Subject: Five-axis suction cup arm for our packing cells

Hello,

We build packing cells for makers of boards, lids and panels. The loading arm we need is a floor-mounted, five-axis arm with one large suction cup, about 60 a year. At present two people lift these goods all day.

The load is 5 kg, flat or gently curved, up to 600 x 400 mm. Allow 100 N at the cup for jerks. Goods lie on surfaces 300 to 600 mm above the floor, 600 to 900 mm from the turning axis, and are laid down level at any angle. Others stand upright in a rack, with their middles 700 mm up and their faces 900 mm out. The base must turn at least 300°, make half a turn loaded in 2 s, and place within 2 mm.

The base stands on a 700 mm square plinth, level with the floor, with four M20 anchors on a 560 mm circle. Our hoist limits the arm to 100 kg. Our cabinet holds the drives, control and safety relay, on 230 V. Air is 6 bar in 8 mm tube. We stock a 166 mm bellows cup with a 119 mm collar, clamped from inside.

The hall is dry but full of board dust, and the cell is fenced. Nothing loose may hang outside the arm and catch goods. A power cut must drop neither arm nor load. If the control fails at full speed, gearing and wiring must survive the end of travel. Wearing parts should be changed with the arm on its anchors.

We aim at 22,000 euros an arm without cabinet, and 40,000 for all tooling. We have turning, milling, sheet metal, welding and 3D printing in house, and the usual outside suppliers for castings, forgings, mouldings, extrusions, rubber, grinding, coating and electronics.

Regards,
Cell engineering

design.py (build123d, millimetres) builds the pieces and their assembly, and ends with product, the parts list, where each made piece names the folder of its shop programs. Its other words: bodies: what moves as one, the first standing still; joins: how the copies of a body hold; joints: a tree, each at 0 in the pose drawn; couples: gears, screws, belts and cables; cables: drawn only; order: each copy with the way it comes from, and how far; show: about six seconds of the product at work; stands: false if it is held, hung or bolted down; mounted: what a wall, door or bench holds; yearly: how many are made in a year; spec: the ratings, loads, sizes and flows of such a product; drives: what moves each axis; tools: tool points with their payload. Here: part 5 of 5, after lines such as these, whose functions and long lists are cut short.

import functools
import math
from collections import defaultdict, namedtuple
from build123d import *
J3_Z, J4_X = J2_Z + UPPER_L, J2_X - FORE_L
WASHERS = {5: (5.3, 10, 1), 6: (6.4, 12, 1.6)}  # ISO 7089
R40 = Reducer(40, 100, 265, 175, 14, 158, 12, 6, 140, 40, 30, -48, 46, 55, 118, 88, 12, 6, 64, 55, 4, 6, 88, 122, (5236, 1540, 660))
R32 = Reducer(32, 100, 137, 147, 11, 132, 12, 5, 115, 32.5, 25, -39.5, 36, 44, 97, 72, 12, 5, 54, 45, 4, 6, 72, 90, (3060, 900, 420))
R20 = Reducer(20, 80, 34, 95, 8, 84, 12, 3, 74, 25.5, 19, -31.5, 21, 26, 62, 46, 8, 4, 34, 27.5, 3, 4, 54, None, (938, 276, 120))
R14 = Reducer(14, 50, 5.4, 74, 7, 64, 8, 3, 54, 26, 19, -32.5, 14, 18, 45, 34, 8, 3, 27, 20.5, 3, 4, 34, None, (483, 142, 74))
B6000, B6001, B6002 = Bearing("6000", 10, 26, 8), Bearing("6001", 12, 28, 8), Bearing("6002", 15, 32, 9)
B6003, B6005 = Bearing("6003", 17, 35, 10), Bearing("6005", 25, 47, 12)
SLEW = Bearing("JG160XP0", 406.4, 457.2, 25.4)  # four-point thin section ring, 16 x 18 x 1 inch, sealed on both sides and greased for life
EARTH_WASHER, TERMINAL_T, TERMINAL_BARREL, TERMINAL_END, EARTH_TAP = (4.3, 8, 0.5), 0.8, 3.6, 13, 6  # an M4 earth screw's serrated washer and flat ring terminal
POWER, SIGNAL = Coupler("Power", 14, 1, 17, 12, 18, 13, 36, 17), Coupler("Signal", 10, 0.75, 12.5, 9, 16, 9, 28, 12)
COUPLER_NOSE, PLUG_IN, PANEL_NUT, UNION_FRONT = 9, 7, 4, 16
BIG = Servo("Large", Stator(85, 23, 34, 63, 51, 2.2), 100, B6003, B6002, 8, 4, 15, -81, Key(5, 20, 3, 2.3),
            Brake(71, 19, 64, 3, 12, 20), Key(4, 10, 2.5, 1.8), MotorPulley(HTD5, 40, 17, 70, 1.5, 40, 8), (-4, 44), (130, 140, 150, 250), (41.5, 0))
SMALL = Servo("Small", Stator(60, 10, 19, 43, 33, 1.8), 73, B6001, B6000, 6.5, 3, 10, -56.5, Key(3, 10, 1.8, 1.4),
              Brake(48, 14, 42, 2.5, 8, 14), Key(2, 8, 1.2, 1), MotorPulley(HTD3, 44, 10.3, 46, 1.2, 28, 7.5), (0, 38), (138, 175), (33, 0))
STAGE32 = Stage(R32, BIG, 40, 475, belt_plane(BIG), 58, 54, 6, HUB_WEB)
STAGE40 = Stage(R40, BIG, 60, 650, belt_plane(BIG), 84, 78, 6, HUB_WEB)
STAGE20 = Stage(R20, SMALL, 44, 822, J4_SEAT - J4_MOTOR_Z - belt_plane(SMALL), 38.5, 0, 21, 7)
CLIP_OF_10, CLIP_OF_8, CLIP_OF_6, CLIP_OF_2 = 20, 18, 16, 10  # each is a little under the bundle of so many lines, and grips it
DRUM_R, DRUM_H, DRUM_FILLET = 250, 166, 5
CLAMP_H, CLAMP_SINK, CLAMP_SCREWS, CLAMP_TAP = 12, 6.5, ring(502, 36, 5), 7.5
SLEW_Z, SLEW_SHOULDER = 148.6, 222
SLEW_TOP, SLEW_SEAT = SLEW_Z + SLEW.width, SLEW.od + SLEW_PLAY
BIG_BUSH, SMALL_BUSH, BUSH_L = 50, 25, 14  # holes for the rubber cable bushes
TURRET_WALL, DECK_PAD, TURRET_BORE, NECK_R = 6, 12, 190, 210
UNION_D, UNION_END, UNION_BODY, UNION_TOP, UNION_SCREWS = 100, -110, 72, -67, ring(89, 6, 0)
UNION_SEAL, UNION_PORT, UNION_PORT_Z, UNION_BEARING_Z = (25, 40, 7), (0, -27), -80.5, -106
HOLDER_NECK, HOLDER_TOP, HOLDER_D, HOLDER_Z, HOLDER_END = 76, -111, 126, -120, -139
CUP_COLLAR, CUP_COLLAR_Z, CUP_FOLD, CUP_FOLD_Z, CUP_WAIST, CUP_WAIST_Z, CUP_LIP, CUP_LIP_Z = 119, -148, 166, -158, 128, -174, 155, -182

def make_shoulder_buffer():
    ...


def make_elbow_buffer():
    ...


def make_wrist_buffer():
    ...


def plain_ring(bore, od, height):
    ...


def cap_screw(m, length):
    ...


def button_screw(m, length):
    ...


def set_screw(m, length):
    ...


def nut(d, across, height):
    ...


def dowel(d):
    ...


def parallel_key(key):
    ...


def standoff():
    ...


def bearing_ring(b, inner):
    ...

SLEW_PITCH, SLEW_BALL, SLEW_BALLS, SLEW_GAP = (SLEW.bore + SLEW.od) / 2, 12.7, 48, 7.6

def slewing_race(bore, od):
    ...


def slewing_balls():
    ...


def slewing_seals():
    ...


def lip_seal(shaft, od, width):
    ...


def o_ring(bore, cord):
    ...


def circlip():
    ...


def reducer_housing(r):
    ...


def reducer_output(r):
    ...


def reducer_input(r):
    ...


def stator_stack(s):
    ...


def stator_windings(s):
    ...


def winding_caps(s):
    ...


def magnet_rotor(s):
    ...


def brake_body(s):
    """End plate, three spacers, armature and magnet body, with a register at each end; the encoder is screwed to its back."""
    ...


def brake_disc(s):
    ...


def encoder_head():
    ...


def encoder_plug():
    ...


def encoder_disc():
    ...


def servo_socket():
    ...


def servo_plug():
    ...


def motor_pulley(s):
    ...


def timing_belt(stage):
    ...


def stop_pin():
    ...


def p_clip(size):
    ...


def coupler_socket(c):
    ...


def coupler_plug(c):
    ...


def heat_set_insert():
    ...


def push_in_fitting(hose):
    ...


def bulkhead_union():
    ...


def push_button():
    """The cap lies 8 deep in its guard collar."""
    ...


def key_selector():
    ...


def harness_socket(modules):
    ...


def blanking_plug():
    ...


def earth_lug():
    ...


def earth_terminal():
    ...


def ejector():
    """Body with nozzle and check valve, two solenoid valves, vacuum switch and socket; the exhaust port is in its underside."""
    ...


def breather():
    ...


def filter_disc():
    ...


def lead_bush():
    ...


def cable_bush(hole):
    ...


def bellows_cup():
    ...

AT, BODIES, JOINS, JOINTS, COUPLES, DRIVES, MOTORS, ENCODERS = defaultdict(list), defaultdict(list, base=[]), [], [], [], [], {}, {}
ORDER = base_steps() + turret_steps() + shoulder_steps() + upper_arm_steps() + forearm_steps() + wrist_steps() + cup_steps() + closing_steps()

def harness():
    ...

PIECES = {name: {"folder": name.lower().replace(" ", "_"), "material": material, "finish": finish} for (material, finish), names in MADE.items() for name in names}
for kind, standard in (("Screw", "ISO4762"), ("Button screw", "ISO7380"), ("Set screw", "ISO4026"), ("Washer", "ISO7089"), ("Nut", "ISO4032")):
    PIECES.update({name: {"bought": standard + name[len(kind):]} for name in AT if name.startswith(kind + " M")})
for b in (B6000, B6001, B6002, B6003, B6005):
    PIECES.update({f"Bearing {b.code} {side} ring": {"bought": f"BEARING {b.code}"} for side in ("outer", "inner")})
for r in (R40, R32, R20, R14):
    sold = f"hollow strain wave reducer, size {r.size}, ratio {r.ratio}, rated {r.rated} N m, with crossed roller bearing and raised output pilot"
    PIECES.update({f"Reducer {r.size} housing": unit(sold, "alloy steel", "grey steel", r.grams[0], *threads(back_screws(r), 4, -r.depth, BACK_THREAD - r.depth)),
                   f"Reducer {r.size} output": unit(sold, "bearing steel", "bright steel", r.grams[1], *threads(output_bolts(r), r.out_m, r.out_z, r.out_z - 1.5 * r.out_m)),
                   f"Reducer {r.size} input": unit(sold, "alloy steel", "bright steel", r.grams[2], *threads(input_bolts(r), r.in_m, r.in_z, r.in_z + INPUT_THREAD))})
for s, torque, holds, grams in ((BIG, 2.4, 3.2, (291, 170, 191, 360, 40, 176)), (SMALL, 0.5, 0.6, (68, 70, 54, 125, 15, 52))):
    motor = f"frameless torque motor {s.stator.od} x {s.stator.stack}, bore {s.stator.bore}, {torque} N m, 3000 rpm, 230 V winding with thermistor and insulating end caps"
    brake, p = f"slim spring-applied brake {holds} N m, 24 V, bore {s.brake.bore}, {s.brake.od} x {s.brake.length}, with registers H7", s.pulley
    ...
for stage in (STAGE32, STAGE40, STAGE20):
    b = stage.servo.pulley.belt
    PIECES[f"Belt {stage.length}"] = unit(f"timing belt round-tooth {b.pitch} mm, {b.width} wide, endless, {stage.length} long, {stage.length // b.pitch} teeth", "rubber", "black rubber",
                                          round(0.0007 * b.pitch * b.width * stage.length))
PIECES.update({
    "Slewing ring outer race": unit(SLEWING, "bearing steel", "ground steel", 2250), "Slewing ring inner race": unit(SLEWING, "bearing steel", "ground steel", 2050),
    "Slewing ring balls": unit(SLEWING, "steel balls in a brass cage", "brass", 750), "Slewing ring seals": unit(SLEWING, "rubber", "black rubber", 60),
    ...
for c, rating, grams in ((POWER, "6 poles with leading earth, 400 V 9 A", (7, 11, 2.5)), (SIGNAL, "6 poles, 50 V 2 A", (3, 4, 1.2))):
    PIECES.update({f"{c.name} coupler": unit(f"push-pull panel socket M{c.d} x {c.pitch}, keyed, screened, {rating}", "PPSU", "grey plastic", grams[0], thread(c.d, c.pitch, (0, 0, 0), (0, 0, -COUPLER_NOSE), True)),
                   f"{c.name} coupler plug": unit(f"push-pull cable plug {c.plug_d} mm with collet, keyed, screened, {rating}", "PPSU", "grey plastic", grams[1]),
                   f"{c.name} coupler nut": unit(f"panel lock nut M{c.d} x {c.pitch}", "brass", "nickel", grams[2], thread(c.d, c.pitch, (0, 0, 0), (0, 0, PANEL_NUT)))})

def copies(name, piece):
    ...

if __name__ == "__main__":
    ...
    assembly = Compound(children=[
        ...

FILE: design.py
        *copies("Shoulder buffer", make_shoulder_buffer()),  # Shoulder buffer
        *copies("Elbow buffer", make_elbow_buffer()),  # Elbow buffer
        *copies("Wrist buffer", make_wrist_buffer()),  # Wrist buffer
        *copies("Air coupler", bulkhead_union()),  # Air coupler
        *copies("Air inlet", bulkhead_union()),  # Air inlet
        *copies("Bearing 6000 inner ring", bearing_ring(B6000, inner=True)),  # Bearing 6000 inner ring
        *copies("Bearing 6000 outer ring", bearing_ring(B6000, inner=False)),  # Bearing 6000 outer ring
        *copies("Bearing 6001 inner ring", bearing_ring(B6001, inner=True)),  # Bearing 6001 inner ring
        *copies("Bearing 6001 outer ring", bearing_ring(B6001, inner=False)),  # Bearing 6001 outer ring
        *copies("Bearing 6002 inner ring", bearing_ring(B6002, inner=True)),  # Bearing 6002 inner ring
        *copies("Bearing 6002 outer ring", bearing_ring(B6002, inner=False)),  # Bearing 6002 outer ring
        *copies("Bearing 6003 inner ring", bearing_ring(B6003, inner=True)),  # Bearing 6003 inner ring
        *copies("Bearing 6003 outer ring", bearing_ring(B6003, inner=False)),  # Bearing 6003 outer ring
        *copies("Bearing 6005 inner ring", bearing_ring(B6005, inner=True)),  # Bearing 6005 inner ring
        *copies("Bearing 6005 outer ring", bearing_ring(B6005, inner=False)),  # Bearing 6005 outer ring
        *copies("Belt 475", timing_belt(STAGE32)),  # Belt 475
        *copies("Belt 650", timing_belt(STAGE40)),  # Belt 650
        *copies("Belt 822", timing_belt(STAGE20)),  # Belt 822
        *copies("Blanking plug", blanking_plug()),  # Blanking plug
        *copies("Brake release button", push_button()),  # Brake release button
        *copies("Brake selector", key_selector()),  # Brake selector
        *copies("Breather", breather()),  # Breather
        *copies("Cable bush 25", cable_bush(SMALL_BUSH)),  # Cable bush 25
        *copies("Cable bush 50", cable_bush(BIG_BUSH)),  # Cable bush 50
        *copies("Cable clip 10", p_clip(CLIP_OF_2)),  # Cable clip 10
        *copies("Cable clip 16", p_clip(CLIP_OF_6)),  # Cable clip 16
        *copies("Cable clip 18", p_clip(CLIP_OF_8)),  # Cable clip 18
        *copies("Cable clip 20", p_clip(CLIP_OF_10)),  # Cable clip 20
        *copies("Circlip", circlip()),  # Circlip
        *copies("Dowel", dowel(6)),  # Dowel
        *copies("Dowel 4", dowel(4)),  # Dowel 4
        *copies("Dowel 8", dowel(8)),  # Dowel 8
        *copies("Dowel 12", dowel(12)),  # Dowel 12
        *copies("Earth lug", earth_lug()),  # Earth lug
        *copies("Earth terminal", earth_terminal()),  # Earth terminal
        *copies("Ejector", ejector()),  # Ejector
        *copies("Encoder disc", encoder_disc()),  # Encoder disc
        *copies("Encoder head", encoder_head()),  # Encoder head
        *copies("Encoder plug", encoder_plug()),  # Encoder plug
        *copies("Exhaust O-ring", o_ring(12, 2)),  # Exhaust O-ring
        *copies("Filter disc", filter_disc()),  # Filter disc
        *copies("Harness socket", harness_socket(1)),  # Harness socket
        *copies("Key 2x8", parallel_key(SMALL.brake_key)),  # Key 2x8
        *copies("Key 3x10", parallel_key(SMALL.key)),  # Key 3x10
        *copies("Key 4x10", parallel_key(BIG.brake_key)),  # Key 4x10
        *copies("Key 5x20", parallel_key(BIG.key)),  # Key 5x20
        *copies("Large brake body", brake_body(BIG)),  # Large brake body
        *copies("Large brake disc", brake_disc(BIG)),  # Large brake disc
        *copies("Large magnet rotor", magnet_rotor(BIG)),  # Large magnet rotor
        *copies("Large motor pulley", motor_pulley(BIG)),  # Large motor pulley
        *copies("Large stator stack", stator_stack(BIG)),  # Large stator stack
        *copies("Large stator windings", stator_windings(BIG)),  # Large stator windings
        *copies("Large winding caps", winding_caps(BIG)),  # Large winding caps
        *copies("Lead bush", lead_bush()),  # Lead bush
        *copies("O-ring", o_ring(21, 2)),  # O-ring
        *copies("Panel nut", nut(16, 19, PANEL_NUT)),  # Panel nut
        *copies("Power coupler", coupler_socket(POWER)),  # Power coupler
        *copies("Power coupler nut", nut(POWER.d, POWER.nut, PANEL_NUT)),  # Power coupler nut
        *copies("Power coupler plug", coupler_plug(POWER)),  # Power coupler plug
        *copies("Push-in fitting 6", push_in_fitting(6)),  # Push-in fitting 6
        *copies("Push-in fitting 8", push_in_fitting(8)),  # Push-in fitting 8
        *copies("Reducer 14 housing", reducer_housing(R14)),  # Reducer 14 housing
        *copies("Reducer 14 input", reducer_input(R14)),  # Reducer 14 input
        *copies("Reducer 14 output", reducer_output(R14)),  # Reducer 14 output
        *copies("Reducer 20 housing", reducer_housing(R20)),  # Reducer 20 housing
        *copies("Reducer 20 input", reducer_input(R20)),  # Reducer 20 input
        *copies("Reducer 20 output", reducer_output(R20)),  # Reducer 20 output
        *copies("Reducer 32 housing", reducer_housing(R32)),  # Reducer 32 housing
        *copies("Reducer 32 input", reducer_input(R32)),  # Reducer 32 input
        *copies("Reducer 32 output", reducer_output(R32)),  # Reducer 32 output
        *copies("Reducer 40 housing", reducer_housing(R40)),  # Reducer 40 housing
        *copies("Reducer 40 input", reducer_input(R40)),  # Reducer 40 input
        *copies("Reducer 40 output", reducer_output(R40)),  # Reducer 40 output
        *copies("Serrated washer", plain_ring(*EARTH_WASHER)),  # Serrated washer
        *copies("Servo plug", servo_plug()),  # Servo plug
        *copies("Servo socket", servo_socket()),  # Servo socket
        *copies("Signal coupler", coupler_socket(SIGNAL)),  # Signal coupler
        *copies("Signal coupler nut", nut(SIGNAL.d, SIGNAL.nut, PANEL_NUT)),  # Signal coupler nut
        *copies("Signal coupler plug", coupler_plug(SIGNAL)),  # Signal coupler plug
        *copies("Signal socket", harness_socket(2)),  # Signal socket
        *copies("Slewing ring balls", slewing_balls()),  # Slewing ring balls
        *copies("Slewing ring seals", slewing_seals()),  # Slewing ring seals
        *copies("Slewing ring inner race", slewing_race(SLEW.bore, SLEW_PITCH - SLEW_GAP)),  # Slewing ring inner race
        *copies("Slewing ring outer race", slewing_race(SLEW_PITCH + SLEW_GAP, SLEW.od)),  # Slewing ring outer race
        *copies("Small brake body", brake_body(SMALL)),  # Small brake body
        *copies("Small brake disc", brake_disc(SMALL)),  # Small brake disc
        *copies("Small magnet rotor", magnet_rotor(SMALL)),  # Small magnet rotor
        *copies("Small motor pulley", motor_pulley(SMALL)),  # Small motor pulley
        *copies("Small stator stack", stator_stack(SMALL)),  # Small stator stack
        *copies("Small stator windings", stator_windings(SMALL)),  # Small stator windings
        *copies("Small winding caps", winding_caps(SMALL)),  # Small winding caps
        *copies("Standoff", standoff()),  # Standoff
        *copies("Stop pin", stop_pin()),  # Stop pin
        *copies("Suction cup", bellows_cup()),  # Suction cup
        *copies("Threaded insert", heat_set_insert()),  # Threaded insert
        *copies("Turret seal", lip_seal(2 * NECK_R, 2 * SLEW_SHOULDER, DRUM_H + CLAMP_H - SLEW_TOP)),  # Turret seal
        *copies("Vacuum seal", lip_seal(*UNION_SEAL)),  # Vacuum seal
        *copies("Button screw M2.5x8", button_screw(2.5, 8)),  # Button screw M2.5x8
        *copies("Button screw M3x6", button_screw(3, 6)),  # Button screw M3x6
        *copies("Button screw M4x20", button_screw(4, 20)),  # Button screw M4x20
        *copies("Nut M5", nut(5, 8, 4.7)),  # Nut M5
        *copies("Screw M2.5x6", cap_screw(2.5, 6)),  # Screw M2.5x6
        *copies("Screw M2.5x12", cap_screw(2.5, 12)),  # Screw M2.5x12
        *copies("Screw M2.5x20", cap_screw(2.5, 20)),  # Screw M2.5x20
        *copies("Screw M3x8", cap_screw(3, 8)),  # Screw M3x8
        *copies("Screw M3x10", cap_screw(3, 10)),  # Screw M3x10
        *copies("Screw M3x12", cap_screw(3, 12)),  # Screw M3x12
        *copies("Screw M3x16", cap_screw(3, 16)),  # Screw M3x16
        *copies("Screw M3x25", cap_screw(3, 25)),  # Screw M3x25
        *copies("Screw M4x6", cap_screw(4, 6)),  # Screw M4x6
        *copies("Screw M4x8", cap_screw(4, 8)),  # Screw M4x8
        *copies("Screw M4x10", cap_screw(4, 10)),  # Screw M4x10
        *copies("Screw M4x12", cap_screw(4, 12)),  # Screw M4x12
        *copies("Screw M4x30", cap_screw(4, 30)),  # Screw M4x30
        *copies("Screw M4x35", cap_screw(4, 35)),  # Screw M4x35
        *copies("Screw M4x70", cap_screw(4, 70)),  # Screw M4x70
        *copies("Screw M5x10", cap_screw(5, 10)),  # Screw M5x10
        *copies("Screw M5x12", cap_screw(5, 12)),  # Screw M5x12
        *copies("Screw M5x16", cap_screw(5, 16)),  # Screw M5x16
        *copies("Screw M5x20", cap_screw(5, 20)),  # Screw M5x20
        *copies("Screw M6x18", cap_screw(6, 18)),  # Screw M6x18
        *copies("Screw M6x20", cap_screw(6, 20)),  # Screw M6x20
        *copies("Screw M6x25", cap_screw(6, 25)),  # Screw M6x25
        *copies("Screw M8x16", cap_screw(8, 16)),  # Screw M8x16
        *copies("Screw M8x25", cap_screw(8, 25)),  # Screw M8x25
        *copies("Screw M10x100", cap_screw(10, 100)),  # Screw M10x100
        *copies("Set screw M5x8", set_screw(5, 8)),  # Set screw M5x8
        *copies("Set screw M6x6", set_screw(6, 6)),  # Set screw M6x6
        *copies("Washer M5", plain_ring(*WASHERS[5])),  # Washer M5
        *copies("Washer M6", plain_ring(*WASHERS[6])),  # Washer M6
    ])

# Electrics. The controller's cabinet, with mains breaker, residual current device, five servo drives, safety relay and stop button, is left out; its two cables end at
# the sockets on the drum. The arm works behind a fence whose door opens the safety relay.
# - Motor rail: 325 V DC bus from 230 V mains, one drive for each axis. J1 to J3 take 3 A, 8 A at peak, through 0.75 mm2 cores; J4 and J5 take 0.8 A, 2.2 A at peak, through 0.34 mm2.
#   Each axis has an orange screened cable of six ETFE cores: three phases (1.8 across, or 1.3; 600 V), an earth of 1 mm2, and a brake pair of 0.25 mm2. It ends in the 6-pole servo plug.
# - Encoder rail: 5 V, 0.15 A from each drive. Each axis has a green screened cable of three pairs of 0.14 mm2 (supply, serial data, backup), which ends in the encoder plug.
#   The encoder reads the winding's thermistor. A 3.6 V lithium AA cell on the junction board keeps the turn counts, behind a diode and 1 kilohm.
# - Breaks: push-pull couplers part the harness under the dish (J1 servo), in the shoulder, in the upper arm and in the forearm, so that each link comes off with its own loom.
# - Harness socket, 20 contacts: 15 phases and 5 earths. Signal socket, 37 of 50 contacts: 10 for the brakes, whose pairs cross over behind the plate, 20 for the encoders,
#   5 for the ejector and 2 for the release rail.
# - Brake rail: 24 V from the cabinet, 0.5 A for each large brake and 0.3 A for each small one, switched by its drive's brake output. A 33 V two-way suppressor across each coil,
#   on the junction board, quenches it at about 40 V, so that the brake closes in some 20 ms.
# - Release rail: 24 V, 1 A fuse, through a normally closed contact of the safety relay, so it is live only while the drives are off. The key switch on the service lid picks one brake,
#   which is free for as long as the guarded button is held; a sling round the link takes its weight first.
# - Ejector: 24 V, 0.2 A for two valves from the controller's outputs, and the vacuum switch to its input, in the black cable. Air comes at 6 bar in the blue 8 mm tube.
# - The stop button opens both channels of the safety relay, which takes the drives' torque off and drops the brakes; the check valve keeps the vacuum.
# - Earth: from the harness socket to a stud on the connector plate and to a screw in the drum. Each motor cable's earth core, whose contact makes first in every coupler, goes on from
#   the servo socket in a lead of its own to a ring terminal on the motor's shield, under a serrated washer on a masked spot. The shield is screwed to its link on masked faces.
# - Twist: the lines are torsion cable for 360 degrees a metre. Lined clips grip them on both sides of each joint; between these they lie loose and greased, and are laid untwisted
#   at the middle of the range: J1 turns 170 degrees on 0.69 m, J2 68 on 0.33 m, J3 135 on 0.61 m and J4 107.5 on 0.37 m.
product = {
    "name": "Five-axis suction cup arm",
    "yearly": 60,
    "pieces": PIECES,
    "bodies": dict(BODIES),
    "joins": JOINS,
    "joints": JOINTS,
    "couples": COUPLES,
    "drives": DRIVES,
    "tools": [{"on": "Suction cup-1", "at": [J4_X, 0, J3_Z + CUP_LIP_Z], "payload_kg": 5}],
    "cables": harness(),
    "order": ORDER,
    "show": [{"move": {"J1": -60, "J2": 50, "J3": 0, "J4": -50, "J5": 60}, "seconds": 1.2},
             {"move": {"J1": -60, "J2": 15, "J3": -25, "J4": 10, "J5": 60}, "seconds": 0.8},
             {"move": {"J1": 120, "J2": 15, "J3": -25, "J4": 10, "J5": -120}, "seconds": 1.6},
             {"move": {"J1": 120, "J2": 72, "J3": -35, "J4": -37, "J5": -120}, "seconds": 1.1},
             {"move": {"J1": 0, "J2": 0, "J3": 0, "J4": 0, "J5": 0}, "seconds": 1.4}],
    "stands": False,
    "mounted": ["Base drum-1"],
    "spec": {"grams": 77000,
             "volts": 230, "mates": [["Base drum-1", "PCD 560"]],
             "loads": [{"on": "Cup holder-1", "newtons": 100, "way": [0, 0, -1], "at": [J4_X, 0, J3_Z + HOLDER_END]}],  # the payload at twice its weight
             "flows": [{"of": "air", "bar": 0.8, "in": [J4_X, 0, J3_Z + HOLDER_END], "out": [J4_X, UNION_PORT[1], J3_Z + UNION_TOP + 10], "bore": 4}]},
}
